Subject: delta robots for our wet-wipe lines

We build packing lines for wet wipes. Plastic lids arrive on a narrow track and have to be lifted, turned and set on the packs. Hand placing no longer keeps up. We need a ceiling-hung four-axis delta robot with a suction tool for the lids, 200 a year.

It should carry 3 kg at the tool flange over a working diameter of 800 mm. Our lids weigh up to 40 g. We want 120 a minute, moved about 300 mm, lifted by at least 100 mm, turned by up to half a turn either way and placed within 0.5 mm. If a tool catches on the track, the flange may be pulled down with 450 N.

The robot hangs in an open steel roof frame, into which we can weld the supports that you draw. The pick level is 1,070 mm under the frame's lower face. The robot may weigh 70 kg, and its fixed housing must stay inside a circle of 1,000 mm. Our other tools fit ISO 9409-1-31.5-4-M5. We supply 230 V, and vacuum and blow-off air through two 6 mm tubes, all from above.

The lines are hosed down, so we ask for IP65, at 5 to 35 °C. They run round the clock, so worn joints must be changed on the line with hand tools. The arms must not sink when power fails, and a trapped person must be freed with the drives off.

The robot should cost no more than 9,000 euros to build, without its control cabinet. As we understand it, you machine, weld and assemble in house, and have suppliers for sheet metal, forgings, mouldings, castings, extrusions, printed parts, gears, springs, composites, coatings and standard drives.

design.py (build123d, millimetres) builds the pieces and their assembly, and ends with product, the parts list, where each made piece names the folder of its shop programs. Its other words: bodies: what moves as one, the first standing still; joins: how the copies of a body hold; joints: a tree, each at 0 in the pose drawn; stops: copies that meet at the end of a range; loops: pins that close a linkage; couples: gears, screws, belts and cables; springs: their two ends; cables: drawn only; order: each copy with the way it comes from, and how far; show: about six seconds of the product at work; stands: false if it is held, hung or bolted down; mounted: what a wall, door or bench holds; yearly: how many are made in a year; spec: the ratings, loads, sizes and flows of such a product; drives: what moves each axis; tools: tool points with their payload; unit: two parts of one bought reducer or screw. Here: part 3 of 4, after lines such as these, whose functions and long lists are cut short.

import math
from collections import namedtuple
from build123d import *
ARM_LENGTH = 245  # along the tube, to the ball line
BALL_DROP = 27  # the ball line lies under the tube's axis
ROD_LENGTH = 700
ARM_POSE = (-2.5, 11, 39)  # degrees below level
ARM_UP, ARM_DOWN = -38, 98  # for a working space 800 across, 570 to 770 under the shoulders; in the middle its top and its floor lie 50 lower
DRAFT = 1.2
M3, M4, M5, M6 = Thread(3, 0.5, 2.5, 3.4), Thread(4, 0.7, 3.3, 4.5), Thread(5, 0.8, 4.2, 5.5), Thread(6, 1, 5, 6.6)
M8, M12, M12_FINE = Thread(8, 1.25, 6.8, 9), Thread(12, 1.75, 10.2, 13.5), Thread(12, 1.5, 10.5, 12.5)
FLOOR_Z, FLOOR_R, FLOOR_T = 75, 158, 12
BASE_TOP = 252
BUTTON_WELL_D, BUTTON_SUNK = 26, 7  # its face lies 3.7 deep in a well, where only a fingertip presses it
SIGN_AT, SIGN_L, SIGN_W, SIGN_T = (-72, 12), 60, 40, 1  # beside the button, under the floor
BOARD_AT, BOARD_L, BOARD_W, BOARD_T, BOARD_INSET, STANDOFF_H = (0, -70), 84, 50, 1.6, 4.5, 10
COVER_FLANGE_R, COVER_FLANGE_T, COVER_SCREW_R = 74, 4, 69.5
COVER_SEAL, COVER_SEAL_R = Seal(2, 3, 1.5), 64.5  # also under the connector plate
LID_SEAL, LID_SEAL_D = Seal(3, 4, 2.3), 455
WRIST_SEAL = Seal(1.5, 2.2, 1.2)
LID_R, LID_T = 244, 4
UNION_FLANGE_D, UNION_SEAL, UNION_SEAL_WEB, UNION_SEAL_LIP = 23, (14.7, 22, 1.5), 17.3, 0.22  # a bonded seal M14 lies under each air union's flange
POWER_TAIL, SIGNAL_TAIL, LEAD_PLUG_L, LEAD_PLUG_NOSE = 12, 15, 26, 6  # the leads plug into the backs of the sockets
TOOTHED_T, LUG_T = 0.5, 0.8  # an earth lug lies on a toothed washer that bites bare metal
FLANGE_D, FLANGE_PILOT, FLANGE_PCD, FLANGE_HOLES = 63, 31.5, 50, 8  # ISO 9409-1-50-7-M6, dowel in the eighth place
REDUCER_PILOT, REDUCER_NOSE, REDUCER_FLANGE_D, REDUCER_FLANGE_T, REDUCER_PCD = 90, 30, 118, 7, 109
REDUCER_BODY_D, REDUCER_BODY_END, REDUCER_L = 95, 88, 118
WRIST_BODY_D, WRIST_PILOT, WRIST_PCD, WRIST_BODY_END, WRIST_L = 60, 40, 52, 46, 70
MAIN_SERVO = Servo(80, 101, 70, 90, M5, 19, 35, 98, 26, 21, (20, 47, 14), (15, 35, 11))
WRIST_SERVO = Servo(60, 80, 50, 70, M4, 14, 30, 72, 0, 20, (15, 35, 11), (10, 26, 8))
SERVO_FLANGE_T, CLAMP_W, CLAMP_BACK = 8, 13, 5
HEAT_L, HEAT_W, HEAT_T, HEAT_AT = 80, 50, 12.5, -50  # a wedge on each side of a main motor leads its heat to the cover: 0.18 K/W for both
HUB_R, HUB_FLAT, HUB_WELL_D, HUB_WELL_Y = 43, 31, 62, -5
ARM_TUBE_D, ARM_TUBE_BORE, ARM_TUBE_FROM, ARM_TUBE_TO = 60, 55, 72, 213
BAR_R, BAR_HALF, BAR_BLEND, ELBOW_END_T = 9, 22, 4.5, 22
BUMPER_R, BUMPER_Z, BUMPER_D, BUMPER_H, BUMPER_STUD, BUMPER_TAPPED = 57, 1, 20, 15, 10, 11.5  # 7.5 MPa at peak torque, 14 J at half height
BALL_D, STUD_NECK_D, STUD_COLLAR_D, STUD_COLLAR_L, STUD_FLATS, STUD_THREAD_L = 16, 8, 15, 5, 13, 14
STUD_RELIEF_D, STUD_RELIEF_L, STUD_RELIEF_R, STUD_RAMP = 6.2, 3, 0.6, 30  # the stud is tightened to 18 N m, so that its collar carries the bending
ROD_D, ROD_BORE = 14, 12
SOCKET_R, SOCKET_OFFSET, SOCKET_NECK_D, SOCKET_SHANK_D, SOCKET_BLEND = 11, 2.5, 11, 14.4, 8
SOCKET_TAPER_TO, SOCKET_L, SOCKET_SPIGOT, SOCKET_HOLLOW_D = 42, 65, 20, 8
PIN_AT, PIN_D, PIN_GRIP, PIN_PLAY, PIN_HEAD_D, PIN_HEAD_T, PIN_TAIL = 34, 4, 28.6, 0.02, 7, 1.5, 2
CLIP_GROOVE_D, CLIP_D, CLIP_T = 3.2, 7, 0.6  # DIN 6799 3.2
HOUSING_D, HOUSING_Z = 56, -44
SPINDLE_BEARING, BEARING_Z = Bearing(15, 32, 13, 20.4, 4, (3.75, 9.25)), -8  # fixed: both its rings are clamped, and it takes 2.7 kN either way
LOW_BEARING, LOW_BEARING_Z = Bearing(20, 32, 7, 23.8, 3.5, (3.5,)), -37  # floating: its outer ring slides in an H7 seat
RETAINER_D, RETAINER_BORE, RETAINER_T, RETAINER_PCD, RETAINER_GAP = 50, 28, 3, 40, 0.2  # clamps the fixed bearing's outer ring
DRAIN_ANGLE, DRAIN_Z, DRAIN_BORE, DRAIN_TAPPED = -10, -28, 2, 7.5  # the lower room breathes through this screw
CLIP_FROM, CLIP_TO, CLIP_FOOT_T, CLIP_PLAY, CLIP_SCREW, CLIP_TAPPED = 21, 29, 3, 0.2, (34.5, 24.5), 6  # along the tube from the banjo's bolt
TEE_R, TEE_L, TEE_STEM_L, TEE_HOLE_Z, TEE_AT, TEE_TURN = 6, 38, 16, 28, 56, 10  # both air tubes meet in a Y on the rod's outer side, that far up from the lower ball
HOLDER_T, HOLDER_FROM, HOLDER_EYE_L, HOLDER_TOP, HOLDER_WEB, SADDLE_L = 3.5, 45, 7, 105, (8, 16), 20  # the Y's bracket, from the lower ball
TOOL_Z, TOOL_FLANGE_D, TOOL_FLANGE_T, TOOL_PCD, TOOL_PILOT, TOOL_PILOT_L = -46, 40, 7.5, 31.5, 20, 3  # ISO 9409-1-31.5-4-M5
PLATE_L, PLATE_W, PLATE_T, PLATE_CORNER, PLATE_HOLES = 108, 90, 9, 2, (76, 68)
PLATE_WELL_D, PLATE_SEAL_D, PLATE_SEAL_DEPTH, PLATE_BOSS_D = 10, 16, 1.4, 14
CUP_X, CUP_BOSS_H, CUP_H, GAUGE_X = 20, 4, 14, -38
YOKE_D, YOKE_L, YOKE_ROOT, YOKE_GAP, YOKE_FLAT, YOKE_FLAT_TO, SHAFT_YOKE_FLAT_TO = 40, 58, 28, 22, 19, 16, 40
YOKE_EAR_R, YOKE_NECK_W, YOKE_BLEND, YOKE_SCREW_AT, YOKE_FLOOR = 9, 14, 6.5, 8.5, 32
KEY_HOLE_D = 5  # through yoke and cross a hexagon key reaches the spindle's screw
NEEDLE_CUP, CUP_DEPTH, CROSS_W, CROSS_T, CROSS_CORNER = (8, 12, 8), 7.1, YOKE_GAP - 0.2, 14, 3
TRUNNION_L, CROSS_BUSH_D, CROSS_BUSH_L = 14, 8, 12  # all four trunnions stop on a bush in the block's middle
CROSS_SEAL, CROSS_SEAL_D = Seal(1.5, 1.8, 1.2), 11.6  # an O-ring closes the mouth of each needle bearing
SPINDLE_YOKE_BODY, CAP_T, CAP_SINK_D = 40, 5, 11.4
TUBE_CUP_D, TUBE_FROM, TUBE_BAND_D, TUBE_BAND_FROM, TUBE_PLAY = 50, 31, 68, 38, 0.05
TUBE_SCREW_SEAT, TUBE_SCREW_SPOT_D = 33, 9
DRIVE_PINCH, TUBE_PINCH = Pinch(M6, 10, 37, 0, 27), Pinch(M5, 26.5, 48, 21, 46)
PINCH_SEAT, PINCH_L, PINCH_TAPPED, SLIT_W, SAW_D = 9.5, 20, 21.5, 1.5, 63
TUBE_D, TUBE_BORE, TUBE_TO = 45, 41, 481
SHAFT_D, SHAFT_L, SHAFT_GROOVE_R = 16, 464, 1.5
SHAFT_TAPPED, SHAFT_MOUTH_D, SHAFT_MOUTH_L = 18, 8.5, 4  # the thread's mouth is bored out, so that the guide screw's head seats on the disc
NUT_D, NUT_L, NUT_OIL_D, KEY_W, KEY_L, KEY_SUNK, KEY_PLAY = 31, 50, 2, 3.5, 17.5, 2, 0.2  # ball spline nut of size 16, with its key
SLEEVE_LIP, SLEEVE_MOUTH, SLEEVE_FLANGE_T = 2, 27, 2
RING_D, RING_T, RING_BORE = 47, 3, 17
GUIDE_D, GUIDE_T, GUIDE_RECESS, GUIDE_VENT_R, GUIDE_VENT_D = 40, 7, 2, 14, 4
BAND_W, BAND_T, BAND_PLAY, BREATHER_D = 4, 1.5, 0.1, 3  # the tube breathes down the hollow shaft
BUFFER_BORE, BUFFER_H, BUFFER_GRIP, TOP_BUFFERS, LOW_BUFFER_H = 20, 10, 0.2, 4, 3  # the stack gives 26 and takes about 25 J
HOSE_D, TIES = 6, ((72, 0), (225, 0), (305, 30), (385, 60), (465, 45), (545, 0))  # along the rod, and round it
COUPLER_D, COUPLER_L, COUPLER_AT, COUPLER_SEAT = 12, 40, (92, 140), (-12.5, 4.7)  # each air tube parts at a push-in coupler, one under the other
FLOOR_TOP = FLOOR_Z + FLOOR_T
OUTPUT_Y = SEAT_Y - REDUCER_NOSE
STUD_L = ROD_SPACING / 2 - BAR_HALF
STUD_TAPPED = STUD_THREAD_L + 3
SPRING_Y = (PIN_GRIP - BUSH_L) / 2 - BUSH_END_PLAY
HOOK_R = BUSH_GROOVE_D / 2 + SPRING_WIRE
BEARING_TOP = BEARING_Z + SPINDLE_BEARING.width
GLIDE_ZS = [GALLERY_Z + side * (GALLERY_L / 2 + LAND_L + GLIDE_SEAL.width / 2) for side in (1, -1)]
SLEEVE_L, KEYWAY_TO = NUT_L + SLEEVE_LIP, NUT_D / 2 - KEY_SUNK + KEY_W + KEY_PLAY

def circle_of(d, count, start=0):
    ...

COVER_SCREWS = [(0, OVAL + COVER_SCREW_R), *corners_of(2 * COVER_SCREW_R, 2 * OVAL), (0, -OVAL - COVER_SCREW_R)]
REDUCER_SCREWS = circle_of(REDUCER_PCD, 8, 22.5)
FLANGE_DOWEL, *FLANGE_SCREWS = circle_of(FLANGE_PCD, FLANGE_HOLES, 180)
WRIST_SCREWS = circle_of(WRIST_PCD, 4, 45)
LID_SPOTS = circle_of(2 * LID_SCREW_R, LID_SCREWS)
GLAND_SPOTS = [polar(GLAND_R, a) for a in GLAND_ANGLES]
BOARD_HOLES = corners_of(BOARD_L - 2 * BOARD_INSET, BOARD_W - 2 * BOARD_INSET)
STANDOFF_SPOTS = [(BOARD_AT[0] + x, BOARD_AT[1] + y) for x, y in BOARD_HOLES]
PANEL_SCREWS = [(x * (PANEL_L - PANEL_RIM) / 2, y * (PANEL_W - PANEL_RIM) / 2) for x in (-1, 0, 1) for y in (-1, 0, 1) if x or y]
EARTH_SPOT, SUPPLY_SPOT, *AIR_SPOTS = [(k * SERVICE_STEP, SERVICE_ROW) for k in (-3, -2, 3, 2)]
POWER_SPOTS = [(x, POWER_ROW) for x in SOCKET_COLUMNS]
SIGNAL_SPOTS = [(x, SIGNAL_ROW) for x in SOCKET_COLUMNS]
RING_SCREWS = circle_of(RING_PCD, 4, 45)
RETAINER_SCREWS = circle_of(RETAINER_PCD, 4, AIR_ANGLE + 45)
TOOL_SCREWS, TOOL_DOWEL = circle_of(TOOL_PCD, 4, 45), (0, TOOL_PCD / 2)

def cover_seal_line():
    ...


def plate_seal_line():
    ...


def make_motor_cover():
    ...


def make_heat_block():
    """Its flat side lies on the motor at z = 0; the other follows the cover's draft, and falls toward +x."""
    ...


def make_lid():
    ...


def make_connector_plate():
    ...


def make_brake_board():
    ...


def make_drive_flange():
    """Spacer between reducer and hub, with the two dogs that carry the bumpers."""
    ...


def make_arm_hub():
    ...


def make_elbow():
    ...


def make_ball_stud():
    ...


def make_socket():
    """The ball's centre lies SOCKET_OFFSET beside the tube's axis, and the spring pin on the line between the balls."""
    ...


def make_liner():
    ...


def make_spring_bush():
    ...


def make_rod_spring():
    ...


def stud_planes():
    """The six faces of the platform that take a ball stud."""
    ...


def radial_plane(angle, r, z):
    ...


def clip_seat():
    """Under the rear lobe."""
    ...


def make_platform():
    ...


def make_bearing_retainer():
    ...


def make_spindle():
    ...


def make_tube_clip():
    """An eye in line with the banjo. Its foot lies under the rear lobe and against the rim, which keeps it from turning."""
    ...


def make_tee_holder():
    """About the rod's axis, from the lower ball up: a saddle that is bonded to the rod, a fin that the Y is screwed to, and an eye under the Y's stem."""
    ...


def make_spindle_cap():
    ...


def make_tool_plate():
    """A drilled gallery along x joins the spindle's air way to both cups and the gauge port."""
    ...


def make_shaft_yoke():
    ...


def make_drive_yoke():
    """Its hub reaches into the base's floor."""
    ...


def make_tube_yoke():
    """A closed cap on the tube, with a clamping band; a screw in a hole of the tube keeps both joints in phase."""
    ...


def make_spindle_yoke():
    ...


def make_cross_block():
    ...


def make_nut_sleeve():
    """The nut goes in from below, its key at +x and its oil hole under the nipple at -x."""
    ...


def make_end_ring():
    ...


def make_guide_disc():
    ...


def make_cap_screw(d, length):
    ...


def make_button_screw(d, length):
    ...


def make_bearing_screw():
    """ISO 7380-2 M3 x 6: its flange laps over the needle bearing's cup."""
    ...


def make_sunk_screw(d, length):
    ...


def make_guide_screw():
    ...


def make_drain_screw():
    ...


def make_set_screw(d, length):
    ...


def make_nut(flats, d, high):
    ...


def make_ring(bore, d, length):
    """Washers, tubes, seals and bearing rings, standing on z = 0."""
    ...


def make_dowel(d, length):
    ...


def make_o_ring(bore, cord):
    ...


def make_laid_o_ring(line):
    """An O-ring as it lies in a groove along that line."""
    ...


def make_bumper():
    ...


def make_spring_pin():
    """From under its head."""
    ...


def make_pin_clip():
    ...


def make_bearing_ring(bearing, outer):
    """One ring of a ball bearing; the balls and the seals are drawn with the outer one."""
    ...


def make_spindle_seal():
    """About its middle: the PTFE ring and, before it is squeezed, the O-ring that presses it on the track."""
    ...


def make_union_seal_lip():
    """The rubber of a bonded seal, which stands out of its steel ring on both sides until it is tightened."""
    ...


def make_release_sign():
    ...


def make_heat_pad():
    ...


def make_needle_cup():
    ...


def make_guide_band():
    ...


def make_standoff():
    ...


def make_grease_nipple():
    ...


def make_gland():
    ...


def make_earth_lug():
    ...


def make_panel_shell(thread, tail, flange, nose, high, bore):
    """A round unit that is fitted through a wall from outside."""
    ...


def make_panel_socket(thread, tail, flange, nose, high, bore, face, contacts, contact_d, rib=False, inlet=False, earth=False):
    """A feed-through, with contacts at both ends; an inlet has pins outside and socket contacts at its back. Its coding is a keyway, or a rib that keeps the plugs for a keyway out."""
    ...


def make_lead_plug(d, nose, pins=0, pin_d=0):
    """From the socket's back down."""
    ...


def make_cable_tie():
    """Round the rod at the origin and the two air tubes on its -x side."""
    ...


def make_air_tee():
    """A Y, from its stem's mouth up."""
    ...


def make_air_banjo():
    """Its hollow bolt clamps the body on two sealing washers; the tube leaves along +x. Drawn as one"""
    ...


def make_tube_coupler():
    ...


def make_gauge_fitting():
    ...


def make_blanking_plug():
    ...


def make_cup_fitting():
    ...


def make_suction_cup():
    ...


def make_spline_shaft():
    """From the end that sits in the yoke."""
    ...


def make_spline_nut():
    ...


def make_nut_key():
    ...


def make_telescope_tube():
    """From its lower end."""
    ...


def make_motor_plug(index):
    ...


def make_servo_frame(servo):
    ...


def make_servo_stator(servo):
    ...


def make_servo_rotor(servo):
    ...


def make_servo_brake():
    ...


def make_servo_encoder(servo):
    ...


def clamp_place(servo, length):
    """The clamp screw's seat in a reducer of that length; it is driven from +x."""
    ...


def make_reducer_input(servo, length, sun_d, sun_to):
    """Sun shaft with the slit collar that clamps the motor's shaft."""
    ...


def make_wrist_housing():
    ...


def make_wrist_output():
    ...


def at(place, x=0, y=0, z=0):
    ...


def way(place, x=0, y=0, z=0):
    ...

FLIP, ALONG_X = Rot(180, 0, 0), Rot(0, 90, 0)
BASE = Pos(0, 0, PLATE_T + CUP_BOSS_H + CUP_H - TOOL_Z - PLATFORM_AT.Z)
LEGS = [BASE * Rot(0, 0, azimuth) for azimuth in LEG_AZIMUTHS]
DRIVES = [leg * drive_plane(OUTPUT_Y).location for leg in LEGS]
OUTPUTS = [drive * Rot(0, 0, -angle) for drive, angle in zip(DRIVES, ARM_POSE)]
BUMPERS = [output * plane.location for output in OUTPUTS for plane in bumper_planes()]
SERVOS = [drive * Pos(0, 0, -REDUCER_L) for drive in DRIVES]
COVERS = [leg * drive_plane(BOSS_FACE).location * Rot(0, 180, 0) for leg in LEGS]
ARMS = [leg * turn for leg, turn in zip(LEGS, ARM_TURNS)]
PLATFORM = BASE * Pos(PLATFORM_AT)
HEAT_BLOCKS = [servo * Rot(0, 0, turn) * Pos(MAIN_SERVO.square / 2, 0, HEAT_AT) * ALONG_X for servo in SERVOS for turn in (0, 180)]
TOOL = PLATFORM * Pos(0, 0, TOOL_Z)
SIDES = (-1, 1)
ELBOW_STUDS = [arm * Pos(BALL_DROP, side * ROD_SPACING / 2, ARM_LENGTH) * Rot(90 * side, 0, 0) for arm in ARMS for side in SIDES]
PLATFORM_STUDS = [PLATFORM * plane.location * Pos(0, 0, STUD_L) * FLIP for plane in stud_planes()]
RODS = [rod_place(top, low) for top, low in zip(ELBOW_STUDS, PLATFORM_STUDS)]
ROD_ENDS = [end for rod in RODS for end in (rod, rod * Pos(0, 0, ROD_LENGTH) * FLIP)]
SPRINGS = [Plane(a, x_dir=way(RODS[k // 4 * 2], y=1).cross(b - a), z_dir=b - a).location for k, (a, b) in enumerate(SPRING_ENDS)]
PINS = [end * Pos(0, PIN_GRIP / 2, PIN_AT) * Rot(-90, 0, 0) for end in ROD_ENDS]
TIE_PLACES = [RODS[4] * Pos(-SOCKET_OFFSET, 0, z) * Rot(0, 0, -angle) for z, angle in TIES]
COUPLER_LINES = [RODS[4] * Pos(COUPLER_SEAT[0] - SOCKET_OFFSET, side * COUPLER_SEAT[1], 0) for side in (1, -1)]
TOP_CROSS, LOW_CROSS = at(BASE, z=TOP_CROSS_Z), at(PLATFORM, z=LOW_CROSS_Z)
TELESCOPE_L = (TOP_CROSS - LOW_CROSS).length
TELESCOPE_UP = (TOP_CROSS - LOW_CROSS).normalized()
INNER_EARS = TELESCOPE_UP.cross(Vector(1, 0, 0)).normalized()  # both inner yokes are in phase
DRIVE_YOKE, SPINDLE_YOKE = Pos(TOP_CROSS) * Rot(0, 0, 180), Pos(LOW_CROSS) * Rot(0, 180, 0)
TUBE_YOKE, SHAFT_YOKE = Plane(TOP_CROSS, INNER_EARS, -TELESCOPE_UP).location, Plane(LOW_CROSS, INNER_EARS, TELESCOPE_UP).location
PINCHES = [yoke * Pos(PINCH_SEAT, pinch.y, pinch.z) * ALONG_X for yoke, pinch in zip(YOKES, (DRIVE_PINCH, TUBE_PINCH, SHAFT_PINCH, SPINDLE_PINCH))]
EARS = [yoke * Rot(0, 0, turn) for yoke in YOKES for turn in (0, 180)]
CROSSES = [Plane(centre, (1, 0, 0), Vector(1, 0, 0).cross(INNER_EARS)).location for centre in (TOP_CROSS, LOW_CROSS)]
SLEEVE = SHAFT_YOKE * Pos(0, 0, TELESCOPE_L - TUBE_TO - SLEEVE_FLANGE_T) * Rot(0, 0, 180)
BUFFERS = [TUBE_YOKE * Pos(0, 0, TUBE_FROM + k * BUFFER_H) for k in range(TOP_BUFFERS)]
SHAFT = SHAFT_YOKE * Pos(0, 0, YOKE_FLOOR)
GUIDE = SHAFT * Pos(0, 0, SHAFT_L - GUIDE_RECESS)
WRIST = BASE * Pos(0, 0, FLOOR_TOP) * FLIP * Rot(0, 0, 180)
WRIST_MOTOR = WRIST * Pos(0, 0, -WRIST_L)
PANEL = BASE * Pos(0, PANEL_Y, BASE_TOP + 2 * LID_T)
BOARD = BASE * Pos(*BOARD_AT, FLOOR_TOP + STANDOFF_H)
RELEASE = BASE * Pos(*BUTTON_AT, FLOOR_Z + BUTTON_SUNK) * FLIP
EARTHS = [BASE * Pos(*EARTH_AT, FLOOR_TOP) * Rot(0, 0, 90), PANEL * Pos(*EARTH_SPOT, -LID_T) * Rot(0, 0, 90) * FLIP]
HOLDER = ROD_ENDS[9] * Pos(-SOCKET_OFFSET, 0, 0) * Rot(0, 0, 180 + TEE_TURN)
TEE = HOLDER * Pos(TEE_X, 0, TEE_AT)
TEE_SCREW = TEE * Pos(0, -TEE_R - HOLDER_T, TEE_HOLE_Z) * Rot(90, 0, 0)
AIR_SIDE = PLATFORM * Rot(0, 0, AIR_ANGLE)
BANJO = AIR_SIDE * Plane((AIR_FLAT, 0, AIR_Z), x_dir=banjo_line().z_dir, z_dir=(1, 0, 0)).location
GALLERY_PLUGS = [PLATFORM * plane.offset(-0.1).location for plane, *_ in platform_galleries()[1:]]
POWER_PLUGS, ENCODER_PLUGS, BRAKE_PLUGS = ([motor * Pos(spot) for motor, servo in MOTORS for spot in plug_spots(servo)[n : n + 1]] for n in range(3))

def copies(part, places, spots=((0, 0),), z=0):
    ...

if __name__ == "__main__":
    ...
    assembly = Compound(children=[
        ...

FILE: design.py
        *copies(make_ring(FLANGE_D, 80, 7), DRIVES, z=-13),  # Reducer lip seal
        *copies(make_ring(30, 55, 13), DRIVES, z=-93),  # Reducer input bearing
        *copies(make_reducer_input(MAIN_SERVO, REDUCER_L, 16, -32), DRIVES),  # Reducer input
        *copies(make_cap_screw(5, 16), [drive * clamp_place(MAIN_SERVO, REDUCER_L) for drive in DRIVES]),  # Clamp screw
        *copies(make_o_ring(REDUCER_PILOT - 3, 2), DRIVES, z=7 - REDUCER_NOSE),  # Reducer O-ring
        *copies(make_cap_screw(5, 14), [drive * FLIP for drive in DRIVES], REDUCER_SCREWS, REDUCER_NOSE + REDUCER_FLANGE_T),  # Reducer screw
        *copies(make_servo_frame(MAIN_SERVO), SERVOS),  # Servo frame
        *copies(make_servo_stator(MAIN_SERVO), SERVOS),  # Servo stator
        *copies(make_servo_rotor(MAIN_SERVO), SERVOS),  # Servo rotor
        *copies(make_ring(*MAIN_SERVO.front), SERVOS, z=-1 - MAIN_SERVO.front[2]),  # Servo front bearing
        *copies(make_ring(*MAIN_SERVO.rear), SERVOS, z=2 - MAIN_SERVO.stator),  # Servo rear bearing
        *copies(make_servo_brake(), SERVOS),  # Servo brake
        *copies(make_servo_encoder(MAIN_SERVO), SERVOS),  # Servo encoder
        *copies(make_cap_screw(5, 16), [servo * FLIP for servo in SERVOS], circle_of(MAIN_SERVO.pcd, 4, 45), SERVO_FLANGE_T),  # Servo screw
        *copies(make_motor_plug(0), POWER_PLUGS),  # Motor plug
        *copies(make_motor_plug(1), ENCODER_PLUGS),  # Encoder plug
        *copies(make_motor_plug(2), BRAKE_PLUGS),  # Brake plug
        *copies(make_heat_block(), HEAT_BLOCKS),  # Heat block
        *copies(make_heat_pad(), [block * Pos(0, 0, HEAT_T) * Rot(0, DRAFT, 0) for block in HEAT_BLOCKS]),  # Heat pad
        *copies(make_laid_o_ring(cover_seal_line()), COVERS, z=COVER_SEAL.depth / 2),  # Cover O-ring
        *copies(make_motor_cover(), COVERS),  # Motor cover
        *copies(make_button_screw(4, 12), COVERS, COVER_SCREWS, COVER_FLANGE_T),  # Cover screw
        WRIST * Pos(0, 0, WRIST_SEAL.depth / 2) * make_o_ring(WRIST_PILOT, WRIST_SEAL.cord),  # Wrist O-ring-1
        WRIST * make_wrist_housing(),  # Wrist reducer housing-1
        WRIST * make_wrist_output(),  # Wrist reducer output-1
        WRIST * Pos(0, 0, -21) * make_ring(17, 35, 20),  # Wrist reducer bearing-1
        WRIST * make_reducer_input(WRIST_SERVO, WRIST_L, 8, -24),  # Wrist reducer input-1
        WRIST * clamp_place(WRIST_SERVO, WRIST_L) * make_cap_screw(4, 14),  # Wrist clamp screw-1
        *copies(make_cap_screw(5, 20), [WRIST], WRIST_SCREWS, FLOOR_T),  # Wrist reducer screw
        WRIST_MOTOR * make_servo_frame(WRIST_SERVO),  # Wrist servo frame-1
        WRIST_MOTOR * make_servo_stator(WRIST_SERVO),  # Wrist servo stator-1
        WRIST_MOTOR * make_servo_rotor(WRIST_SERVO),  # Wrist servo rotor-1
        WRIST_MOTOR * Pos(0, 0, -1 - WRIST_SERVO.front[2]) * make_ring(*WRIST_SERVO.front),  # Wrist servo front bearing-1
        WRIST_MOTOR * Pos(0, 0, 2 - WRIST_SERVO.stator) * make_ring(*WRIST_SERVO.rear),  # Wrist servo rear bearing-1
        WRIST_MOTOR * make_servo_encoder(WRIST_SERVO),  # Wrist servo encoder-1
        *copies(make_cap_screw(4, 16), [WRIST_MOTOR * FLIP], circle_of(WRIST_SERVO.pcd, 4, 45), SERVO_FLANGE_T),  # Wrist servo screw
        *copies(make_standoff(), [BASE], STANDOFF_SPOTS, FLOOR_TOP),  # Standoff
        BOARD * make_brake_board(),  # Brake board-1
        *copies(make_button_screw(3, 6), [BOARD], BOARD_HOLES, BOARD_T),  # Board screw
        *copies(make_ring(4.3, 8, TOOTHED_T), EARTHS),  # Earth lock washer
        *copies(make_earth_lug(), EARTHS, z=TOOTHED_T),  # Earth lug
        EARTHS[0] * Pos(0, 0, TOOTHED_T + LUG_T) * make_button_screw(4, 8),  # Earth screw-1
        PANEL * Pos(EARTH_SPOT) * make_button_screw(4, 12),  # Earth stud-1
        EARTHS[1] * Pos(0, 0, TOOTHED_T + LUG_T) * make_nut(7, M4.d, 3.2),  # Earth nut-1
        RELEASE * make_panel_shell(16, 26, 18, 14, 3, 12),  # Release button body-1
        RELEASE * Pos(0, 0, -26) * make_dowel(11.9, 29.3),  # Release button-1
        RELEASE * Pos(0, 0, BUTTON_SUNK - FLOOR_T - 3) * make_nut(18, 16, 3),  # Release button nut-1
        BASE * Pos(*SIGN_AT, FLOOR_Z) * FLIP * make_release_sign(),  # Release sign-1
        *copies(make_gland(), [BASE * Pos(x, y, FLOOR_Z) * FLIP for x, y in GLAND_SPOTS]),  # Hose gland
        BASE * Pos(0, 0, BASE_TOP - LID_SEAL.depth / 2) * make_o_ring(LID_SEAL_D, LID_SEAL.cord),  # Lid O-ring-1
        BASE * Pos(0, 0, BASE_TOP) * make_lid(),  # Lid-1
        *copies(make_button_screw(5, 16), [BASE], LID_SPOTS, BASE_TOP + LID_T),  # Lid screw
        PANEL * Pos(0, 0, COVER_SEAL.depth / 2 - LID_T) * make_laid_o_ring(plate_seal_line()),  # Plate O-ring-1
        PANEL * Pos(0, 0, -LID_T) * make_connector_plate(),  # Connector plate-1
        *copies(make_button_screw(4, 8), [PANEL], PANEL_SCREWS),  # Plate screw
        *copies(make_panel_socket(20, POWER_TAIL, 28, 23, 22, 17, 8, 6, 2, rib=True, inlet=True, earth=True), [PANEL], POWER_SPOTS),  # Power socket
        *copies(make_nut(24, 20, 4), [PANEL], POWER_SPOTS, -LID_T - 4),  # Power socket nut
        *copies(make_lead_plug(20, 17, 6, 2), [PANEL], POWER_SPOTS, -POWER_TAIL),  # Power lead plug
        *copies(make_panel_socket(16, SIGNAL_TAIL, 20, 19, 4, 12, 0, 8, 1), [PANEL], SIGNAL_SPOTS),  # Signal socket
        *copies(make_nut(19, 16, 3), [PANEL], SIGNAL_SPOTS, -LID_T - 3),  # Signal socket nut
        *copies(make_lead_plug(15, 12), [PANEL], SIGNAL_SPOTS, -SIGNAL_TAIL),  # Signal lead plug
        PANEL * Pos(SUPPLY_SPOT) * make_panel_socket(16, SIGNAL_TAIL, 20, 12, 12, 9.6, 2, 5, 1, rib=True, inlet=True),  # Brake socket-1
        PANEL * Pos(*SUPPLY_SPOT, -LID_T - 3) * make_nut(19, 16, 3),  # Brake socket nut-1
        PANEL * Pos(*SUPPLY_SPOT, -SIGNAL_TAIL) * make_lead_plug(15, 9.6, 5, 1),  # Brake lead plug-1
        *copies(make_ring(UNION_SEAL_WEB, *UNION_SEAL[1:]), [PANEL], AIR_SPOTS),  # Union seal ring
        *copies(make_union_seal_lip(), [PANEL], AIR_SPOTS),  # Union seal lip

        *copies(make_panel_shell(14, 22, UNION_FLANGE_D, 13, 12, HOSE_D + 0.2), [PANEL], AIR_SPOTS, UNION_SEAL[2]),  # Air union
        *copies(make_nut(17, 14, 4), [PANEL], AIR_SPOTS, -LID_T - 4),  # Air union nut
        *copies(make_drive_flange(), OUTPUTS),  # Drive flange
        *copies(make_bumper(), BUMPERS),  # Bumper
        *copies(make_dowel(6, 30), OUTPUTS, [FLANGE_DOWEL], -6),  # Hub dowel
        *copies(make_arm_hub(), ARMS),  # Arm hub
        *copies(make_cap_screw(6, 60), OUTPUTS, FLANGE_SCREWS, OUTPUT_Y - HUB_WELL_Y),  # Hub screw
        *copies(make_ring(ARM_TUBE_BORE, ARM_TUBE_D, ARM_TUBE_TO - ARM_TUBE_FROM), ARMS, z=ARM_TUBE_FROM),  # Arm tube
        *copies(make_elbow(), ARMS),  # Elbow
        *copies(make_ball_stud(), ELBOW_STUDS + PLATFORM_STUDS),  # Ball stud
        *copies(make_ring(ROD_BORE, ROD_D, ROD_LENGTH - 2 * SOCKET_L), RODS, [(-SOCKET_OFFSET, 0)], SOCKET_L),  # Rod tube
        *copies(make_socket(), ROD_ENDS, [(-SOCKET_OFFSET, 0)]),  # Socket
        *copies(make_liner(), [end * ALONG_X for end in ROD_ENDS]),  # Liner
        *copies(make_spring_pin(), PINS),  # Spring pin
        *copies(make_pin_clip(), PINS, z=-PIN_GRIP - CLIP_T),  # Pin clip
        *copies(make_spring_bush(), [end * Pos(0, side * SPRING_Y, PIN_AT) * Rot(90, 0, 0) for end in ROD_ENDS for side in SIDES]),  # Spring bush
        *copies(make_rod_spring(), SPRINGS, z=-HOOK_R),  # Rod spring
        *copies(make_cable_tie(), TIE_PLACES),  # Cable tie
        *copies(make_tube_coupler(), [line * Pos(0, 0, z) for line, z in zip(COUPLER_LINES, COUPLER_AT)]),  # Tube coupler
        PLATFORM * make_platform(),  # Platform-1
        PLATFORM * Pos(0, 0, BEARING_Z) * make_bearing_ring(SPINDLE_BEARING, outer=True),  # Spindle bearing outer ring-1
        PLATFORM * Pos(0, 0, BEARING_Z) * make_bearing_ring(SPINDLE_BEARING, outer=False),  # Spindle bearing inner ring-1
        PLATFORM * Pos(0, 0, LOW_BEARING_Z) * make_bearing_ring(LOW_BEARING, outer=True),  # Low bearing outer ring-1
        PLATFORM * Pos(0, 0, LOW_BEARING_Z) * make_bearing_ring(LOW_BEARING, outer=False),  # Low bearing inner ring-1
        PLATFORM * Pos(0, 0, BEARING_TOP) * make_bearing_retainer(),  # Bearing retainer-1
        *copies(make_sunk_screw(3, 10), [PLATFORM], RETAINER_SCREWS, BEARING_TOP + RETAINER_T - 0.04),  # Retainer screw
        PLATFORM * make_spindle(),  # Spindle-1
        *copies(make_spindle_seal(), [PLATFORM * Pos(0, 0, z) for z in GLIDE_ZS]),  # Spindle seal
        *copies(make_set_screw(4, 4), GALLERY_PLUGS),  # Gallery plug
        PLATFORM * radial_plane(DRAIN_ANGLE, HOUSING_D / 2, DRAIN_Z).location * make_drain_screw(),  # Drain screw-1
        BANJO * make_air_banjo(),  # Air banjo-1
        AIR_SIDE * make_tube_clip(),  # Tube clip-1
        PLATFORM * clip_seat().offset(CLIP_FOOT_T).location * make_button_screw(3, 8),  # Clip screw-1
        HOLDER * make_tee_holder(),  # Tee holder-1
        TEE * make_air_tee(),  # Air tee-1
        TEE_SCREW * make_button_screw(3, 20),  # Tee screw-1
        TEE_SCREW * Pos(0, 0, -HOLDER_T - 2 * TEE_R) * FLIP * make_nut(5.5, M3.d, 2.4),  # Tee nut-1
        SPINDLE_YOKE * make_spindle_yoke(),  # Spindle yoke-1
        Pos(LOW_CROSS) * Pos(0, 0, -YOKE_ROOT) * make_spindle_cap(),  # Spindle cap-1
        Pos(LOW_CROSS) * Pos(0, 0, CAP_T - YOKE_ROOT - 0.1) * make_sunk_screw(5, 16),  # Spindle screw-1
        DRIVE_YOKE * make_drive_yoke(),  # Drive yoke-1
        SHAFT_YOKE * make_shaft_yoke(),  # Shaft yoke-1
        TUBE_YOKE * make_tube_yoke(),  # Tube yoke-1
        *copies(make_cap_screw(M6.d, PINCH_L), PINCHES[::2]),  # Shaft pinch screw
        *copies(make_cap_screw(M5.d, PINCH_L), PINCHES[1::2]),  # Pinch screw
        TUBE_YOKE * Pos(TUBE_SCREW_SEAT, 0, TUBE_PINCH.z) * ALONG_X * make_button_screw(4, 12),  # Tube screw-1
        *copies(make_cross_block(), CROSSES),  # Cross block
        *copies(make_ring(KEY_HOLE_D, CROSS_BUSH_D, CROSS_BUSH_L), CROSSES, z=-CROSS_T / 2),  # Cross bush
        *copies(make_dowel(NEEDLE_CUP[0], TRUNNION_L), [ear * ALONG_X for ear in EARS], z=CROSS_BUSH_D / 2),  # Trunnion
        *copies(make_o_ring(NEEDLE_CUP[0], CROSS_SEAL.cord), [ear * ALONG_X for ear in EARS], z=(YOKE_GAP + CROSS_W) / 4 - CROSS_SEAL.depth / 2),  # Trunnion O-ring
        *copies(make_needle_cup(), [ear * Pos(YOKE_FLAT, 0, 0) * Rot(0, -90, 0) for ear in EARS]),  # Needle bearing
        *copies(make_bearing_screw(), [ear * Pos(YOKE_FLAT, 0, YOKE_SCREW_AT) * ALONG_X for ear in EARS]),  # Bearing screw
        SLEEVE * Pos(0, 0, SLEEVE_FLANGE_T) * make_telescope_tube(),  # Telescope tube-1
        SLEEVE * make_nut_sleeve(),  # Nut sleeve-1
        SLEEVE * make_spline_nut(),  # Spline nut-1
        SLEEVE * Pos(NUT_D / 2 - KEY_SUNK, 0, NUT_L / 2) * ALONG_X * make_nut_key(),  # Nut key-1
        SLEEVE * Pos(0, 0, -RING_T) * make_end_ring(),  # End ring-1
        *copies(make_sunk_screw(3, 10), [SLEEVE * FLIP], RING_SCREWS, RING_T - 0.04),  # Ring screw
        SLEEVE * radial_plane(180, TUBE_D / 2, NUT_L / 2).location * make_grease_nipple(),  # Grease nipple-1
        *copies(make_ring(BUFFER_BORE, TUBE_BORE + BUFFER_GRIP, BUFFER_H), BUFFERS),  # Telescope buffer
        SLEEVE * Pos(0, 0, SLEEVE_L) * make_ring(BUFFER_BORE, TUBE_BORE + BUFFER_GRIP, LOW_BUFFER_H),  # Low buffer-1
        SHAFT * make_spline_shaft(),  # Spline shaft-1
        GUIDE * make_guide_disc(),  # Guide disc-1
        GUIDE * Pos(0, 0, (GUIDE_T - BAND_W) / 2) * make_guide_band(),  # Guide band-1
        GUIDE * Pos(0, 0, GUIDE_T - 0.14) * make_guide_screw(),  # Guide screw-1
        TOOL * make_tool_plate(),  # Tool plate-1
        TOOL * Pos(0, 0, TOOL_PILOT_L - PLATE_SEAL_DEPTH + 0.8) * make_o_ring(12, 2),  # Tool O-ring-1
        TOOL * Pos(*TOOL_DOWEL, -7) * make_dowel(5, 12),  # Tool dowel-1
        *copies(make_button_screw(5, 16), [TOOL * FLIP], TOOL_SCREWS, PLATE_T),  # Tool screw
        *copies(make_set_screw(5, 5), [TOOL * radial_plane(angle, PLATE_L / 2, -PLATE_T / 2).location for angle in (0, 180)]),  # Tool plug
        *copies(make_cup_fitting(), [TOOL], [(CUP_X, 0), (-CUP_X, 0)], -PLATE_T - CUP_BOSS_H),  # Cup fitting
        *copies(make_suction_cup(), [TOOL], [(CUP_X, 0), (-CUP_X, 0)], -PLATE_T - CUP_BOSS_H),  # Suction cup
        TOOL * Pos(GAUGE_X, 0, TOOL_PILOT_L) * make_gauge_fitting(),  # Gauge fitting-1
        TOOL * Pos(GAUGE_X, 0, TOOL_PILOT_L) * make_blanking_plug(),  # Blanking plug-1
    ])

# ---- The product

WHITE, BRIGHT, CARBON = "#e9e9ec paint", "anodised aluminium", "#19191b plastic"
REDUCER = "planetary reducer, flange output, size 90, 20 to 1, 130 N m rated, 230 N m peak, IP65"
SERVO = "AC servo motor 230 V 750 W, 80 flange, 2.39 N m, 3000 rpm, 24 V 3.2 N m brake, 23-bit absolute encoder, PTC thermal protector"
WRIST_REDUCER = "planetary reducer, size 60, 10 to 1, 16 N m, IP65, 16 mm shaft with a notch, on paired angular contact bearings 7003 for 3 kN of thrust"
WRIST_SERVO_NAME = "AC servo motor 230 V 400 W, 60 flange, 1.27 N m, 3000 rpm, 23-bit absolute encoder, PTC thermal protector"
SPLINE = f"ball spline 16, hollow shaft {SHAFT_L} with machined ends, sealed nut 31 x 50 with keyway and oil hole"
POWER_SOCKET = "M23 power inlet, feed-through, 6 male pins outside with the earth pin leading and on the shell, touch-proof female contacts at the back, 630 V, 20 A, IP67"
SIGNAL_SOCKET = "M12 signal feed-through socket with M16 shank, A-coded, 8 poles, 30 V, 2 A, IP67"
BRAKE_SOCKET = "M12 inlet, feed-through with M16 shank, B-coded, 5 male pins outside, female contacts at the back, 60 V, 4 A, IP67"
FIXED_BEARING = "sealed double-row angular contact ball bearing 3002-2RS, 15 x 32 x 13, C0 5.4 kN"
FLOATING_BEARING = "sealed deep groove ball bearing 6804-2RS, 20 x 32 x 7"
BUTTON = "stainless momentary push button switch, 16 mm barrel, 24 V, 3 A, IP67"
UNION = "push-in bulkhead union M14 x 1 with a 23 mm sealing flange, 6 mm tube, 10 bar"
BONDED_SEAL = "bonded seal M14, 14.7 x 22 x 1.5, nitrile, 400 bar"
CUP = "flat nitrile suction cup 20 mm on an M5 stem, 11 N"


def made(name, material, finish, **more):
    return {name: {"folder": name.lower().replace(" ", "_"), "material": material, "finish": finish, **more}}


def unit(bought, material, finish, grams, *threads, **more):
    return {"bought": bought, "material": material, "finish": finish, "grams": grams, **({"threads": list(threads)} if threads else {}), **more}


def thread(male, d, pitch, start, end):
    return {"male": male, "d": d, "pitch": pitch, "from": list(start), "to": list(end)}


def tapped(size, spots, z0, z1):
    return [thread(False, size.d, size.pitch, (x, y, z0), (x, y, z1)) for x, y in spots]


def axial(male, d, pitch, z0, z1):
    return thread(male, d, pitch, (0, 0, z0), (0, 0, z1))


def clamp_thread(servo, length):
    seat = clamp_place(servo, length)
    return thread(False, servo.screw.d, servo.screw.pitch, at(seat, z=-6.75), at(seat, z=-18))


def stud_seats(planes):
    return [thread(False, M8.d, M8.pitch, plane.origin, plane.origin - plane.z_dir * STUD_TAPPED) for plane in planes]


def stainless(bought):
    return {"bought": bought, "finish": "stainless steel"}


def black(bought):
    return {"bought": bought, "finish": "blackened steel"}


PIECES = {
    **made("Base", "aluminium A356", WHITE),
    **made("Motor cover", "aluminium A356", WHITE),
    **made("Lid", "aluminium 5052-H32", WHITE),
    **made("Connector plate", "aluminium 5052-H32", BRIGHT),
    **made("Roof pad", "mild steel S235", "#e4e1d2 paint"),
    **made("Brake board", "FR4", "green plastic"),
    **made("Drive flange", "aluminium 7075-T6", BRIGHT),
    **made("Arm hub", "aluminium 6061-T6", BRIGHT),
    **made("Elbow", "aluminium 6061-T6", BRIGHT, threads=stud_seats([Plane((BALL_DROP, side * BAR_HALF, ARM_LENGTH), z_dir=(0, side, 0)) for side in SIDES])),
    # The studs are turned from bar that is sold quenched and tempered: 1.4021 QT800, 600 MPa yield
    **made("Ball stud", "stainless steel 420", "stainless steel", threads=[axial(True, M8.d, M8.pitch, STUD_L + STUD_RELIEF_L, STUD_L + STUD_THREAD_L)]),
    **made("Socket", "aluminium 7075-T6", BRIGHT),
    **made("Liner", "acetal (POM)", "black plastic"),
    **made("Spring bush", "acetal (POM)", "black plastic"),
    **made("Rod spring", "stainless steel 304", "stainless steel"),
    **made("Platform", "aluminium 6061-T6", BRIGHT, threads=stud_seats(stud_planes())),
    **made("Spindle", "stainless steel 420", "stainless steel"),
    **made("Spindle yoke", "aluminium 7075-T6", BRIGHT),
    **made("Spindle cap", "aluminium 6061-T6", "red anodised aluminium"),
    **made("Drive yoke", "aluminium 7075-T6", BRIGHT),
    **made("Shaft yoke", "aluminium 7075-T6", BRIGHT),
    **made("Tube yoke", "aluminium 7075-T6", BRIGHT),
    **made("Cross block", "stainless steel 303", "stainless steel"),
    **made("Nut sleeve", "aluminium 6061-T6", BRIGHT),
    **made("End ring", "aluminium 6061-T6", BRIGHT),
    **made("Guide disc", "aluminium 7075-T6", "aluminium"),
    **made("Tool plate", "aluminium 6061-T6", BRIGHT),
    **made("Bearing retainer", "aluminium 6061-T6", BRIGHT),
    **made("Heat block", "aluminium 6061-T6", "aluminium"),
    **made("Tube clip", "PA12", "black plastic"),
    **made("Tee holder", "PA12", "black plastic"),
    "Arm tube": unit("carbon fibre tube 60 x 55, 141 long", "carbon fibre epoxy", CARBON, 99),
    "Rod tube": unit("carbon fibre tube 14 x 12, 570 long", "carbon fibre epoxy", CARBON, 36),
    "Telescope tube": unit("carbon fibre tube 45 x 41, ground, 450 long, drilled for nipple and screw", "carbon fibre epoxy", CARBON, 189),
    "Reducer housing": unit(REDUCER, "steel", "nickel", 1750, *tapped(M5, circle_of(MAIN_SERVO.pcd, 4, 45), -REDUCER_L, 12 - REDUCER_L)),
    "Reducer carrier": unit(REDUCER, "steel", "bright steel", 1250, *tapped(M6, FLANGE_SCREWS, 0, -13)),
    "Reducer taper bearing": unit(REDUCER, "bearing steel", "bright steel", 180),
    "Reducer lip seal": unit(REDUCER, "nitrile rubber", "black rubber", 20),
    "Reducer input bearing": unit(REDUCER, "bearing steel", "bright steel", 115),
    "Reducer input": unit(REDUCER, "steel", "bright steel", 260, clamp_thread(MAIN_SERVO, REDUCER_L)),
    "Servo frame": unit(SERVO, "aluminium", "black paint", 620),
    "Servo stator": unit(SERVO, "electrical steel and copper", "copper", 1000),
    "Servo rotor": unit(SERVO, "steel", "bright steel", 620),
    "Servo front bearing": unit(SERVO, "bearing steel", "bright steel", 105),
    "Servo rear bearing": unit(SERVO, "bearing steel", "bright steel", 45),
    "Servo brake": unit(SERVO, "steel", "dark grey paint", 600),
    "Servo encoder": unit(SERVO, "pbt", "black plastic", 110),
    "Wrist reducer housing": unit(WRIST_REDUCER, "steel", "blackened steel", 560, *tapped(M5, WRIST_SCREWS, 0, -10), *tapped(M4, circle_of(WRIST_SERVO.pcd, 4, 45), -WRIST_L, 12 - WRIST_L)),
    "Wrist reducer output": unit(WRIST_REDUCER, "steel", "bright steel", 230),
    "Wrist reducer bearing": unit(WRIST_REDUCER, "bearing steel", "bright steel", 78),
    "Wrist reducer input": unit(WRIST_REDUCER, "steel", "bright steel", 130, clamp_thread(WRIST_SERVO, WRIST_L)),
    "Wrist servo frame": unit(WRIST_SERVO_NAME, "aluminium", "black paint", 290),
    "Wrist servo stator": unit(WRIST_SERVO_NAME, "electrical steel and copper", "copper", 430),
    "Wrist servo rotor": unit(WRIST_SERVO_NAME, "steel", "bright steel", 270),
    "Wrist servo front bearing": unit(WRIST_SERVO_NAME, "bearing steel", "bright steel", 45),
    "Wrist servo rear bearing": unit(WRIST_SERVO_NAME, "bearing steel", "bright steel", 19),
    "Wrist servo encoder": unit(WRIST_SERVO_NAME, "pbt", "black plastic", 70),
    "Motor plug": unit("keyed servo power plug, latching, 4 poles, female contacts, 300 V, 15 A", "pa66", "black plastic", 10),
    "Encoder plug": unit("keyed servo encoder plug, latching, 9 poles: encoder, PTC and screen, 30 V, 1 A", "pa66", "black plastic", 8),
    "Brake plug": unit("keyed servo brake plug, latching, 2 poles, 60 V, 3 A", "pa66", "black plastic", 6),
    "Spline shaft": unit(SPLINE, "hardened steel", "chrome", 574, axial(False, M8.d, M8.pitch, SHAFT_L - SHAFT_MOUTH_L, SHAFT_L - SHAFT_TAPPED)),
    "Spline nut": unit(SPLINE, "hardened steel", "bright steel", 165),
    "Nut key": unit("parallel key 3.5 x 3.5 x 17.5, round ends, steel C45", "steel C45", "bright steel", 1.6),
    "Guide band": unit("split piston guide ring 41 x 38 x 4, filled PTFE", "PTFE", "dark grey plastic", 1.6, flexible=True),
    "Telescope buffer": unit("cellular polyurethane buffer ring 41 x 20 x 10", "polyurethane foam", "#d9c27a rubber", 6.5),
    "Low buffer": unit("cellular polyurethane buffer ring 41 x 20 x 3", "polyurethane foam", "#d9c27a rubber", 2),
    "Heat pad": unit("ultra-soft thermal gap pad 80 x 50 x 5, 3 W/mK, one side self-adhesive, the other with a slip film", "silicone rubber", "light grey rubber", 58),
    "Needle bearing": unit("drawn cup needle bearing with closed end, 8 x 12 x 8", "case-hardened sheet steel", "bright steel", 3),
    "Trunnion": unit("hardened dowel pin 8 h6 x 14, steel", "hardened steel, 60 HRC", "ground steel", 5.4),
    "Cross bush": unit("press-fit drill bush 5 x 8 x 12, hardened stainless steel", "stainless steel 420", "ground steel", 2.9),
    "Grease nipple": unit("straight cone-head grease nipple M6", "zinc steel", "zinc steel", 3.1, axial(True, M6.d, M6.pitch, -5.5, 0)),
    "Spindle bearing outer ring": unit(FIXED_BEARING, "bearing steel", "bright steel", 29),
    "Spindle bearing inner ring": unit(FIXED_BEARING, "bearing steel", "bright steel", 14),
    "Low bearing outer ring": unit(FLOATING_BEARING, "bearing steel", "bright steel", 12),
    "Low bearing inner ring": unit(FLOATING_BEARING, "bearing steel", "bright steel", 6),
    "Spindle seal": unit("double-acting rotary seal for a 20 mm shaft, groove 24.9 x 2.2, filled PTFE glide ring on an FKM O-ring, vacuum to 10 bar, dry-running", "rubber FKM", "black rubber", 0.6),
    "Bumper": unit("polyurethane bumper 20 x 15 on a steel stud M6 x 10, 90 Shore A", "polyurethane rubber", "#e6e2d6 rubber", 11, axial(True, M6.d, M6.pitch, -BUMPER_STUD, 0)),
    "Lifting eye": unit("eye bolt DIN580 M8, 140 kg, steel C15E, zinc-plated", "forged steel C15E", "zinc steel", 47, axial(True, M8.d, M8.pitch, -13, 0)),
    "Standoff": unit("brass hexagon pillar M3 x 10, male and female", "brass", "brass", 2.2, axial(True, M3.d, M3.pitch, -0.75, -6), axial(False, M3.d, M3.pitch, STANDOFF_H, STANDOFF_H - 6)),
    "Earth lug": unit("crimp ring terminal M4, 1.5-2.5 mm2", "copper, tinned", "tin", 0.8),
    "Earth lock washer": unit("toothed lock washer M4, DIN 6798 A, 4.3 x 8 x 0.5", "spring steel", "zinc steel", 0.1),
    "Hose gland": unit("cable gland M12 x 1.5, 3 to 6.5 mm, IP68", "pa66", "light grey plastic", 4, axial(True, M12_FINE.d, M12_FINE.pitch, -8, 0)),
    "Power socket": unit(POWER_SOCKET, "brass, nickel plated", "nickel", 54, axial(True, 20, 1.5, -POWER_TAIL, 0)),
    "Power socket nut": unit(POWER_SOCKET, "brass, nickel plated", "nickel", 6, axial(False, 20, 1.5, 0, 4)),
    "Signal socket": unit(SIGNAL_SOCKET, "brass, nickel plated", "nickel", 21, axial(True, 16, 1.5, -SIGNAL_TAIL, 0)),
    "Signal socket nut": unit(SIGNAL_SOCKET, "brass, nickel plated", "nickel", 2.8, axial(False, 16, 1.5, 0, 3)),
    "Brake socket": unit(BRAKE_SOCKET, "brass, nickel plated", "nickel", 21, axial(True, 16, 1.5, -SIGNAL_TAIL, 0)),
    "Brake socket nut": unit(BRAKE_SOCKET, "brass, nickel plated", "nickel", 2.8, axial(False, 16, 1.5, 0, 3)),
    "Power lead plug": unit("keyed power cable plug, latching, 6 male pins, 630 V, 20 A", "pa66", "black plastic", 16),
    "Signal lead plug": unit("M12 cable plug, latching, A-coded, 8 poles, 30 V, 2 A", "pa66", "black plastic", 9),
    "Brake lead plug": unit("M12 cable plug, latching, B-coded, 5 male pins, 60 V, 4 A", "pa66", "black plastic", 9),
    "Release button body": unit(BUTTON, "stainless steel 304", "stainless steel", 13.7, axial(True, 16, 1, -20, 0)),
    "Release button": unit(BUTTON, "stainless steel 304", "stainless steel", 2.3),
    "Release button nut": unit(BUTTON, "nickel brass", "nickel", 2.4, axial(False, 16, 1, 0, 3)),
    "Release sign": unit("aluminium sign 60 x 40 x 1, yellow, black words HOLD PLATFORM UP, THEN PRESS under a clear coat, acrylic adhesive", "aluminium", "#f2c318 paint", 6.5),
    "Air union": unit(UNION, "brass", "nickel", 24, axial(True, 14, 1, -22, 0)),
    "Air union nut": unit(UNION, "brass", "nickel", 3, axial(False, 14, 1, 0, 4)),
    "Union seal ring": unit(BONDED_SEAL, "zinc steel", "zinc steel", 1.69),
    "Union seal lip": unit(BONDED_SEAL, "nitrile rubber", "black rubber", 0.124),
    "Air tee": unit("push-in Y tee with a mounting hole, three 6 mm tubes, vacuum to 10 bar", "pbt", "#c8364a plastic", 6),
    "Air banjo": unit("push-in banjo M5 with hollow bolt and sealing washers, 6 mm tube, vacuum to 10 bar", "pbt and brass", "#c8364a plastic", 6, axial(True, M5.d, M5.pitch, -4.5, 0)),
    "Tube coupler": unit("push-in straight coupler, two 6 mm tubes, vacuum to 10 bar", "pbt", "black plastic", 4),
    "Gauge fitting": unit("push-in mini fitting M5, 4 mm tube, straight, 10 bar", "brass", "black plastic", 4, axial(True, M5.d, M5.pitch, -4, 0)),
    "Blanking plug": unit("blanking plug for 4 mm push-in fittings", "pbt", "#c8364a plastic", 0.8),
    "Cup fitting": unit(CUP, "brass", "nickel", 3.6, axial(True, M5.d, M5.pitch, 0, 4.5)),
    "Suction cup": unit(CUP, "nitrile rubber", "black rubber", 0.9),
    "Cable tie": unit("cable tie 2.5 x 100, nylon, 80 N", "pa66", "black plastic", 0.3, flexible=True),
    "Reducer O-ring": {"bought": "ORING 87x2"},
    "Cover O-ring": unit("O-ring 160 x 2, NBR 70", "nitrile rubber", "black rubber", 2),
    "Plate O-ring": unit("O-ring 220 x 2, NBR 70", "nitrile rubber", "black rubber", 2.7),
    "Lid O-ring": {"bought": "ORING 455x3"},
    "Wrist O-ring": {"bought": "ORING 40x1.5"},
    "Trunnion O-ring": {"bought": "ORING 8x1.5"},
    "Tool O-ring": {"bought": "ORING 12x2"},
    "Hub dowel": {"bought": "ISO2338 6x30"},
    "Tool dowel": {"bought": "ISO2338 5x12"},
    "Spring pin": unit("headed pin 4 h8 x 30.6 with a groove for an E-clip, stainless, blackened", "stainless steel 303", "blackened steel", 3.4),
    "Pin clip": black("DIN6799 3.2"),
    "Roof bolt": black("ISO4017 M12x150"),
    "Roof washer": black("ISO7089 M12"),
    "Roof nut": black("ISO4032 M12"),
    "Clamp screw": black("ISO4762 M5x16"),
    "Reducer screw": black("ISO4762 M5x14"),
    "Servo screw": black("ISO4762 M5x16"),
    "Wrist clamp screw": black("ISO4762 M4x14"),
    "Wrist reducer screw": unit("socket cap sealing screw M5 x 20, A2, O-ring under the head", "stainless steel 304", "stainless steel", 4.2, axial(True, M5.d, M5.pitch, -20, 0)),
    "Wrist servo screw": black("ISO4762 M4x16"),
    "Hub screw": black("ISO4762 M6x60"),
    "Cover screw": stainless("ISO7380 M4x12"),
    "Board screw": stainless("ISO7380 M3x6"),
    "Earth screw": stainless("ISO7380 M4x8"),
    "Earth stud": unit("button head sealing screw M4 x 12, A2, O-ring under the head", "stainless steel 304", "stainless steel", 1.5, axial(True, M4.d, M4.pitch, -12, 0)),
    "Earth nut": stainless("ISO4032 M4"),
    "Lid screw": stainless("ISO7380 M5x16"),
    "Plate screw": unit("button head sealing screw M4 x 8, A2, O-ring under the head", "stainless steel 304", "stainless steel", 1.1, axial(True, M4.d, M4.pitch, -8, 0)),
    "Drain screw": unit("vented button head screw M4 x 6, A2, blackened", "stainless steel 304", "blackened steel", 0.8, axial(True, M4.d, M4.pitch, -6, 0)),
    "Bearing screw": unit("flanged button head screw M3 x 6, A2", "stainless steel 304", "stainless steel", 0.6, axial(True, M3.d, M3.pitch, -6, 0)),
    "Tool screw": stainless("ISO7380 M5x16"),
    "Spindle screw": stainless("ISO10642 M5x16"),
    "Guide screw": unit("vented countersunk socket screw M8 x 20, A2", "stainless steel 304", "stainless steel", 9, axial(True, M8.d, M8.pitch, -20, -5)),
    "Gallery plug": stainless("ISO4026 M4x4"),
    "Tool plug": stainless("ISO4026 M5x5"),
    "Shaft pinch screw": stainless("ISO4762 M6x20"),
    "Pinch screw": stainless("ISO4762 M5x20"),
    "Tube screw": stainless("ISO7380 M4x12"),
    "Ring screw": stainless("ISO10642 M3x10"),
    "Retainer screw": stainless("ISO10642 M3x10"),
    "Clip screw": stainless("ISO7380 M3x8"),
    "Tee screw": black("ISO7380 M3x20"),
    "Tee nut": black("ISO4032 M3"),
}


def each(name, count=1, first=1):
    return [f"{name}-{first + k}" for k in range(count)]


def share(name, k, count=1):
    """The copies that belong to the k-th leg, rod or yoke."""
    return each(name, count, k * count + 1)


def one(name, k=0):
    return f"{name}-{k + 1}"


LEG_NAMES = ("left", "right", "rear")
ROD_NAMES = [f"{leg} rod {side}" for leg in LEG_NAMES for side in "ab"]
AIR_PARTS = [*each("Cable tie", len(TIE_PLACES)), *each("Tube coupler", 2), "Tee holder-1", "Air tee-1", "Tee screw-1", "Tee nut-1"]
TELESCOPE_BUFFERS = [*each("Telescope buffer", TOP_BUFFERS), "Low buffer-1"]


def arm_parts(k):
    return [one("Arm hub", k), one("Arm tube", k), one("Elbow", k), *share("Ball stud", k, 2)]


def rod_parts(k):
    return [one("Rod tube", k), *share("Socket", k, 2), *share("Liner", k, 2), *share("Spring pin", k, 2), *share("Pin clip", k, 2), *share("Spring bush", k, 4)]


def ear_parts(k):
    return share("Needle bearing", k, 2) + share("Bearing screw", k, 2)


BODIES = {
    "base": ["Base-1"],
    "release button": ["Release button-1"],
    **{f"{leg} arm": [one("Reducer carrier", k), one("Drive flange", k), *share("Bumper", k, 2), one("Hub dowel", k), *share("Hub screw", k, len(FLANGE_SCREWS)), *arm_parts(k)] for k, leg in enumerate(LEG_NAMES)},
    **{f"{leg} rotor": [one("Servo rotor", k), one("Reducer input", k), one("Clamp screw", k)] for k, leg in enumerate(LEG_NAMES)},
    **{rod: rod_parts(k) + (share("Rod spring", k // 2, 4) if k % 2 else []) + (AIR_PARTS if k == 4 else []) for k, rod in enumerate(ROD_NAMES)},
    "platform": ["Platform-1", *each("Ball stud", 6, 7), "Spindle bearing outer ring-1", "Low bearing outer ring-1", "Bearing retainer-1", *each("Retainer screw", len(RETAINER_SCREWS)),
                 *each("Spindle seal", 2), *each("Gallery plug", 2), "Drain screw-1", "Air banjo-1", "Tube clip-1", "Clip screw-1"],
    "wrist rotor": ["Wrist servo rotor-1", "Wrist reducer input-1", "Wrist clamp screw-1"],
    "drive yoke": ["Wrist reducer output-1", "Drive yoke-1", "Shaft pinch screw-1", *ear_parts(0)],
    "top cross": ["Cross block-1", "Cross bush-1", *share("Trunnion", 0, 4), *share("Trunnion O-ring", 0, 4)],
    "telescope tube": ["Tube yoke-1", "Pinch screw-1", "Tube screw-1", *ear_parts(1), "Telescope tube-1", "Nut sleeve-1", "Spline nut-1", "Nut key-1", "End ring-1", *each("Ring screw", len(RING_SCREWS)),
                       "Grease nipple-1", *TELESCOPE_BUFFERS],
    "telescope shaft": ["Spline shaft-1", "Guide disc-1", "Guide band-1", "Guide screw-1", "Shaft yoke-1", "Shaft pinch screw-2", *ear_parts(2)],
    "low cross": ["Cross block-2", "Cross bush-2", *share("Trunnion", 1, 4), *share("Trunnion O-ring", 1, 4)],
    "tool": ["Spindle-1", "Spindle bearing inner ring-1", "Low bearing inner ring-1", "Spindle yoke-1", "Pinch screw-2", "Spindle cap-1", "Spindle screw-1", *ear_parts(3), "Tool plate-1", "Tool O-ring-1", "Tool dowel-1",
             *each("Tool screw", 4), *each("Tool plug", 2), *each("Cup fitting", 2), *each("Suction cup", 2), "Gauge fitting-1", "Blanking plug-1"],
}

# Every thread is set with locking compound; it is listed, as glue, where a joint turns it or where it seals the air way
JOINS = [
    *[[one("Ball stud", k), one("Elbow", k // 2) if k < 6 else "Platform-1", "glue"] for k in range(12)],
    *[[screw, "Platform-1", "glue"] for screw in (*each("Gallery plug", 2), "Drain screw-1")],
    *[[plug, "Tool plate-1", "glue"] for plug in each("Tool plug", 2)],
    ["Spindle screw-1", "Spindle-1", "glue"],
    ["Guide screw-1", "Spline shaft-1", "glue"],
    *[[one("Arm tube", k), one(end, k), "glue"] for k in range(3) for end in ("Arm hub", "Elbow")],
    *[[one("Hub dowel", k), one("Drive flange", k), "press"] for k in range(3)],
    *[[one("Servo rotor", k), one("Reducer input", k), "clamp"] for k in range(3)],
    ["Wrist servo rotor-1", "Wrist reducer input-1", "clamp"],
    # The plugs are held by their own latches
    *[[one(plug, k), one(part, k), "press"] for k in range(3) for plug, part in (("Motor plug", "Servo frame"), ("Encoder plug", "Servo encoder"), ("Brake plug", "Servo brake"))],
    ["Motor plug-4", "Wrist servo frame-1", "press"],
    ["Encoder plug-4", "Wrist servo encoder-1", "press"],
    *[[one(f"{kind} lead plug", k), one(f"{kind} socket", k), "press"] for kind, count in (("Power", 4), ("Signal", 4), ("Brake", 1)) for k in range(count)],
    *[[one("Socket", k), one("Rod tube", k // 2), "glue"] for k in range(12)],
    *[[one("Liner", k), one("Socket", k), "press"] for k in range(12)],  # the ball keeps the liner on its seat
    *[[one("Pin clip", k), one("Spring pin", k), "snap"] for k in range(12)],
    *[[tie, "Rod tube-5", "tie"] for tie in each("Cable tie", len(TIE_PLACES))],
    ["Tee holder-1", "Rod tube-5", "glue"],
    ["Release sign-1", "Base-1", "glue"],
    *[[one("Heat block", k), one("Servo frame", k // 2), "glue"] for k in range(len(HEAT_BLOCKS))],  # with heat-conducting epoxy
    *[[one("Heat pad", k), one("Heat block", k), "glue"] for k in range(len(HEAT_BLOCKS))],
    ["Spindle bearing outer ring-1", "Platform-1", "press"],
    ["Low bearing inner ring-1", "Spindle-1", "press"],
    *[[one("Cross bush", k), one("Cross block", k), "press"] for k in range(2)],
    *[[one("Trunnion", k), one("Cross block", k // 4), "press"] for k in range(8)],
    *[[one("Needle bearing", k), ("Drive yoke-1", "Tube yoke-1", "Shaft yoke-1", "Spindle yoke-1")[k // 2], "press"] for k in range(8)],
    ["Drive yoke-1", "Wrist reducer output-1", "clamp"],
    ["Tube yoke-1", "Telescope tube-1", "clamp"],
    ["Shaft yoke-1", "Spline shaft-1", "clamp"],
    ["Spindle yoke-1", "Spindle-1", "clamp"],
    *[[buffer, "Telescope tube-1", "press"] for buffer in TELESCOPE_BUFFERS],
    ["Telescope tube-1", "Nut sleeve-1", "glue"],
    ["Tool dowel-1", "Tool plate-1", "press"],
    ["Blanking plug-1", "Gauge fitting-1", "press"],  # held by the fitting's collet
]


def joint(name, kind, on, moves, place, axis, **more):
    return {"name": name, "type": kind, "on": on, "moves": moves, "at": list(place), "axis": list(axis), **more}


# Cross to cross, where the guide disc meets a buffer. The arms hang straight before it meets the lower one.
# Upward the stack of buffers is the robot's end stop. The working space ends at 600, the stack is met at 572 and is full at 546,
#   2 before the end ring would meet the yoke: 54 in all, and from 3.6 m/s the drives stop the platform in 51.
# Stalled there at peak torque the drives push with 1.83 kN, which crosses, wrist reducer and the spindle's fixed bearing all bear.
TELESCOPE_SHORT = YOKE_FLOOR + SHAFT_L - GUIDE_RECESS + GUIDE_T + TOP_BUFFERS * BUFFER_H + TUBE_FROM
TELESCOPE_LONG = YOKE_FLOOR + SHAFT_L - GUIDE_RECESS + TUBE_TO + SLEEVE_FLANGE_T - SLEEVE_L - LOW_BUFFER_H
# The controller keeps the platform in the working space, in a jog too: there the balls swing 35 degrees sideways and the universal joints 36.
# With more than the lid tool at the flange it holds upward speed to 2.2 m/s: at 5 g the platform then stops in 49.
# Until the zeros are checked, and in a move of single joints, the drives are held to 250 mm/s and 25 N m, or 340 N on the stack
JOINTS = [
    *[joint(f"{leg} shoulder", "hinge", "base", f"{leg} arm", ARMS[k].position, way(LEGS[k], y=1), range=[ARM_UP - ARM_POSE[k], ARM_DOWN - ARM_POSE[k]]) for k, leg in enumerate(LEG_NAMES)],
    *[joint(f"{leg} motor", "hinge", "base", f"{leg} rotor", SERVOS[k].position, way(LEGS[k], y=1)) for k, leg in enumerate(LEG_NAMES)],
    *[joint(f"{rod} ball", "ball", f"{LEG_NAMES[k // 2]} arm", rod, RODS[k].position, way(RODS[k], z=1)) for k, rod in enumerate(ROD_NAMES)],
    joint("platform ball", "ball", ROD_NAMES[0], "platform", PLATFORM_STUDS[0].position, way(RODS[0], z=1)),
    joint("spindle", "hinge", "platform", "tool", PLATFORM.position, (0, 0, 1)),
    joint("wrist", "hinge", "base", "drive yoke", TOP_CROSS, (0, 0, 1), range=[-360, 360]),
    joint("wrist motor", "hinge", "base", "wrist rotor", WRIST_MOTOR.position, (0, 0, 1)),
    joint("top cross x", "hinge", "drive yoke", "top cross", TOP_CROSS, (1, 0, 0)),
    joint("top cross y", "hinge", "top cross", "telescope tube", TOP_CROSS, INNER_EARS),
    joint("telescope", "slide", "telescope tube", "telescope shaft", SLEEVE.position, -TELESCOPE_UP, range=[TELESCOPE_SHORT - TELESCOPE_L, TELESCOPE_LONG - TELESCOPE_L]),
    joint("low cross y", "hinge", "telescope shaft", "low cross", LOW_CROSS, INNER_EARS),
    joint("brake release", "slide", "base", "release button", RELEASE.position, (0, 0, 1), range=[0, 1.5]),
]
LOOPS = [
    *[{"between": [ROD_NAMES[k], "platform"], "type": "ball", "at": list(PLATFORM_STUDS[k].position), "axis": list(way(RODS[k], z=1))} for k in range(1, 6)],
    *[{"between": ["low cross", "tool"], "at": list(at(ear, x=YOKE_FLAT - NEEDLE_CUP[2] / 2)), "axis": [1, 0, 0]} for ear in EARS[6:]],
]


def put(names, side=(0, 0, 1), travel=60):
    return {"put": [names] if isinstance(names, str) else names, "from": list(side), "travel": travel}


def group(name, *steps):
    return {"group": name, "steps": list(steps)}


def reducer_steps(k):
    """One shoulder's reducer, from the motor's side."""
    out = way(LEGS[k], y=1)
    reducer = [one(f"Reducer {part}", k) for part in ("housing", "carrier", "lip seal", "input bearing", "input")] + share("Reducer taper bearing", k, 2)
    return [
        group(f"reducer {k + 1}", {"put": reducer}, put(one("Reducer O-ring", k), -out, 30)),
        put(f"@reducer {k + 1}", out, 130),
        put(share("Reducer screw", k, 8), out, 120),
    ]
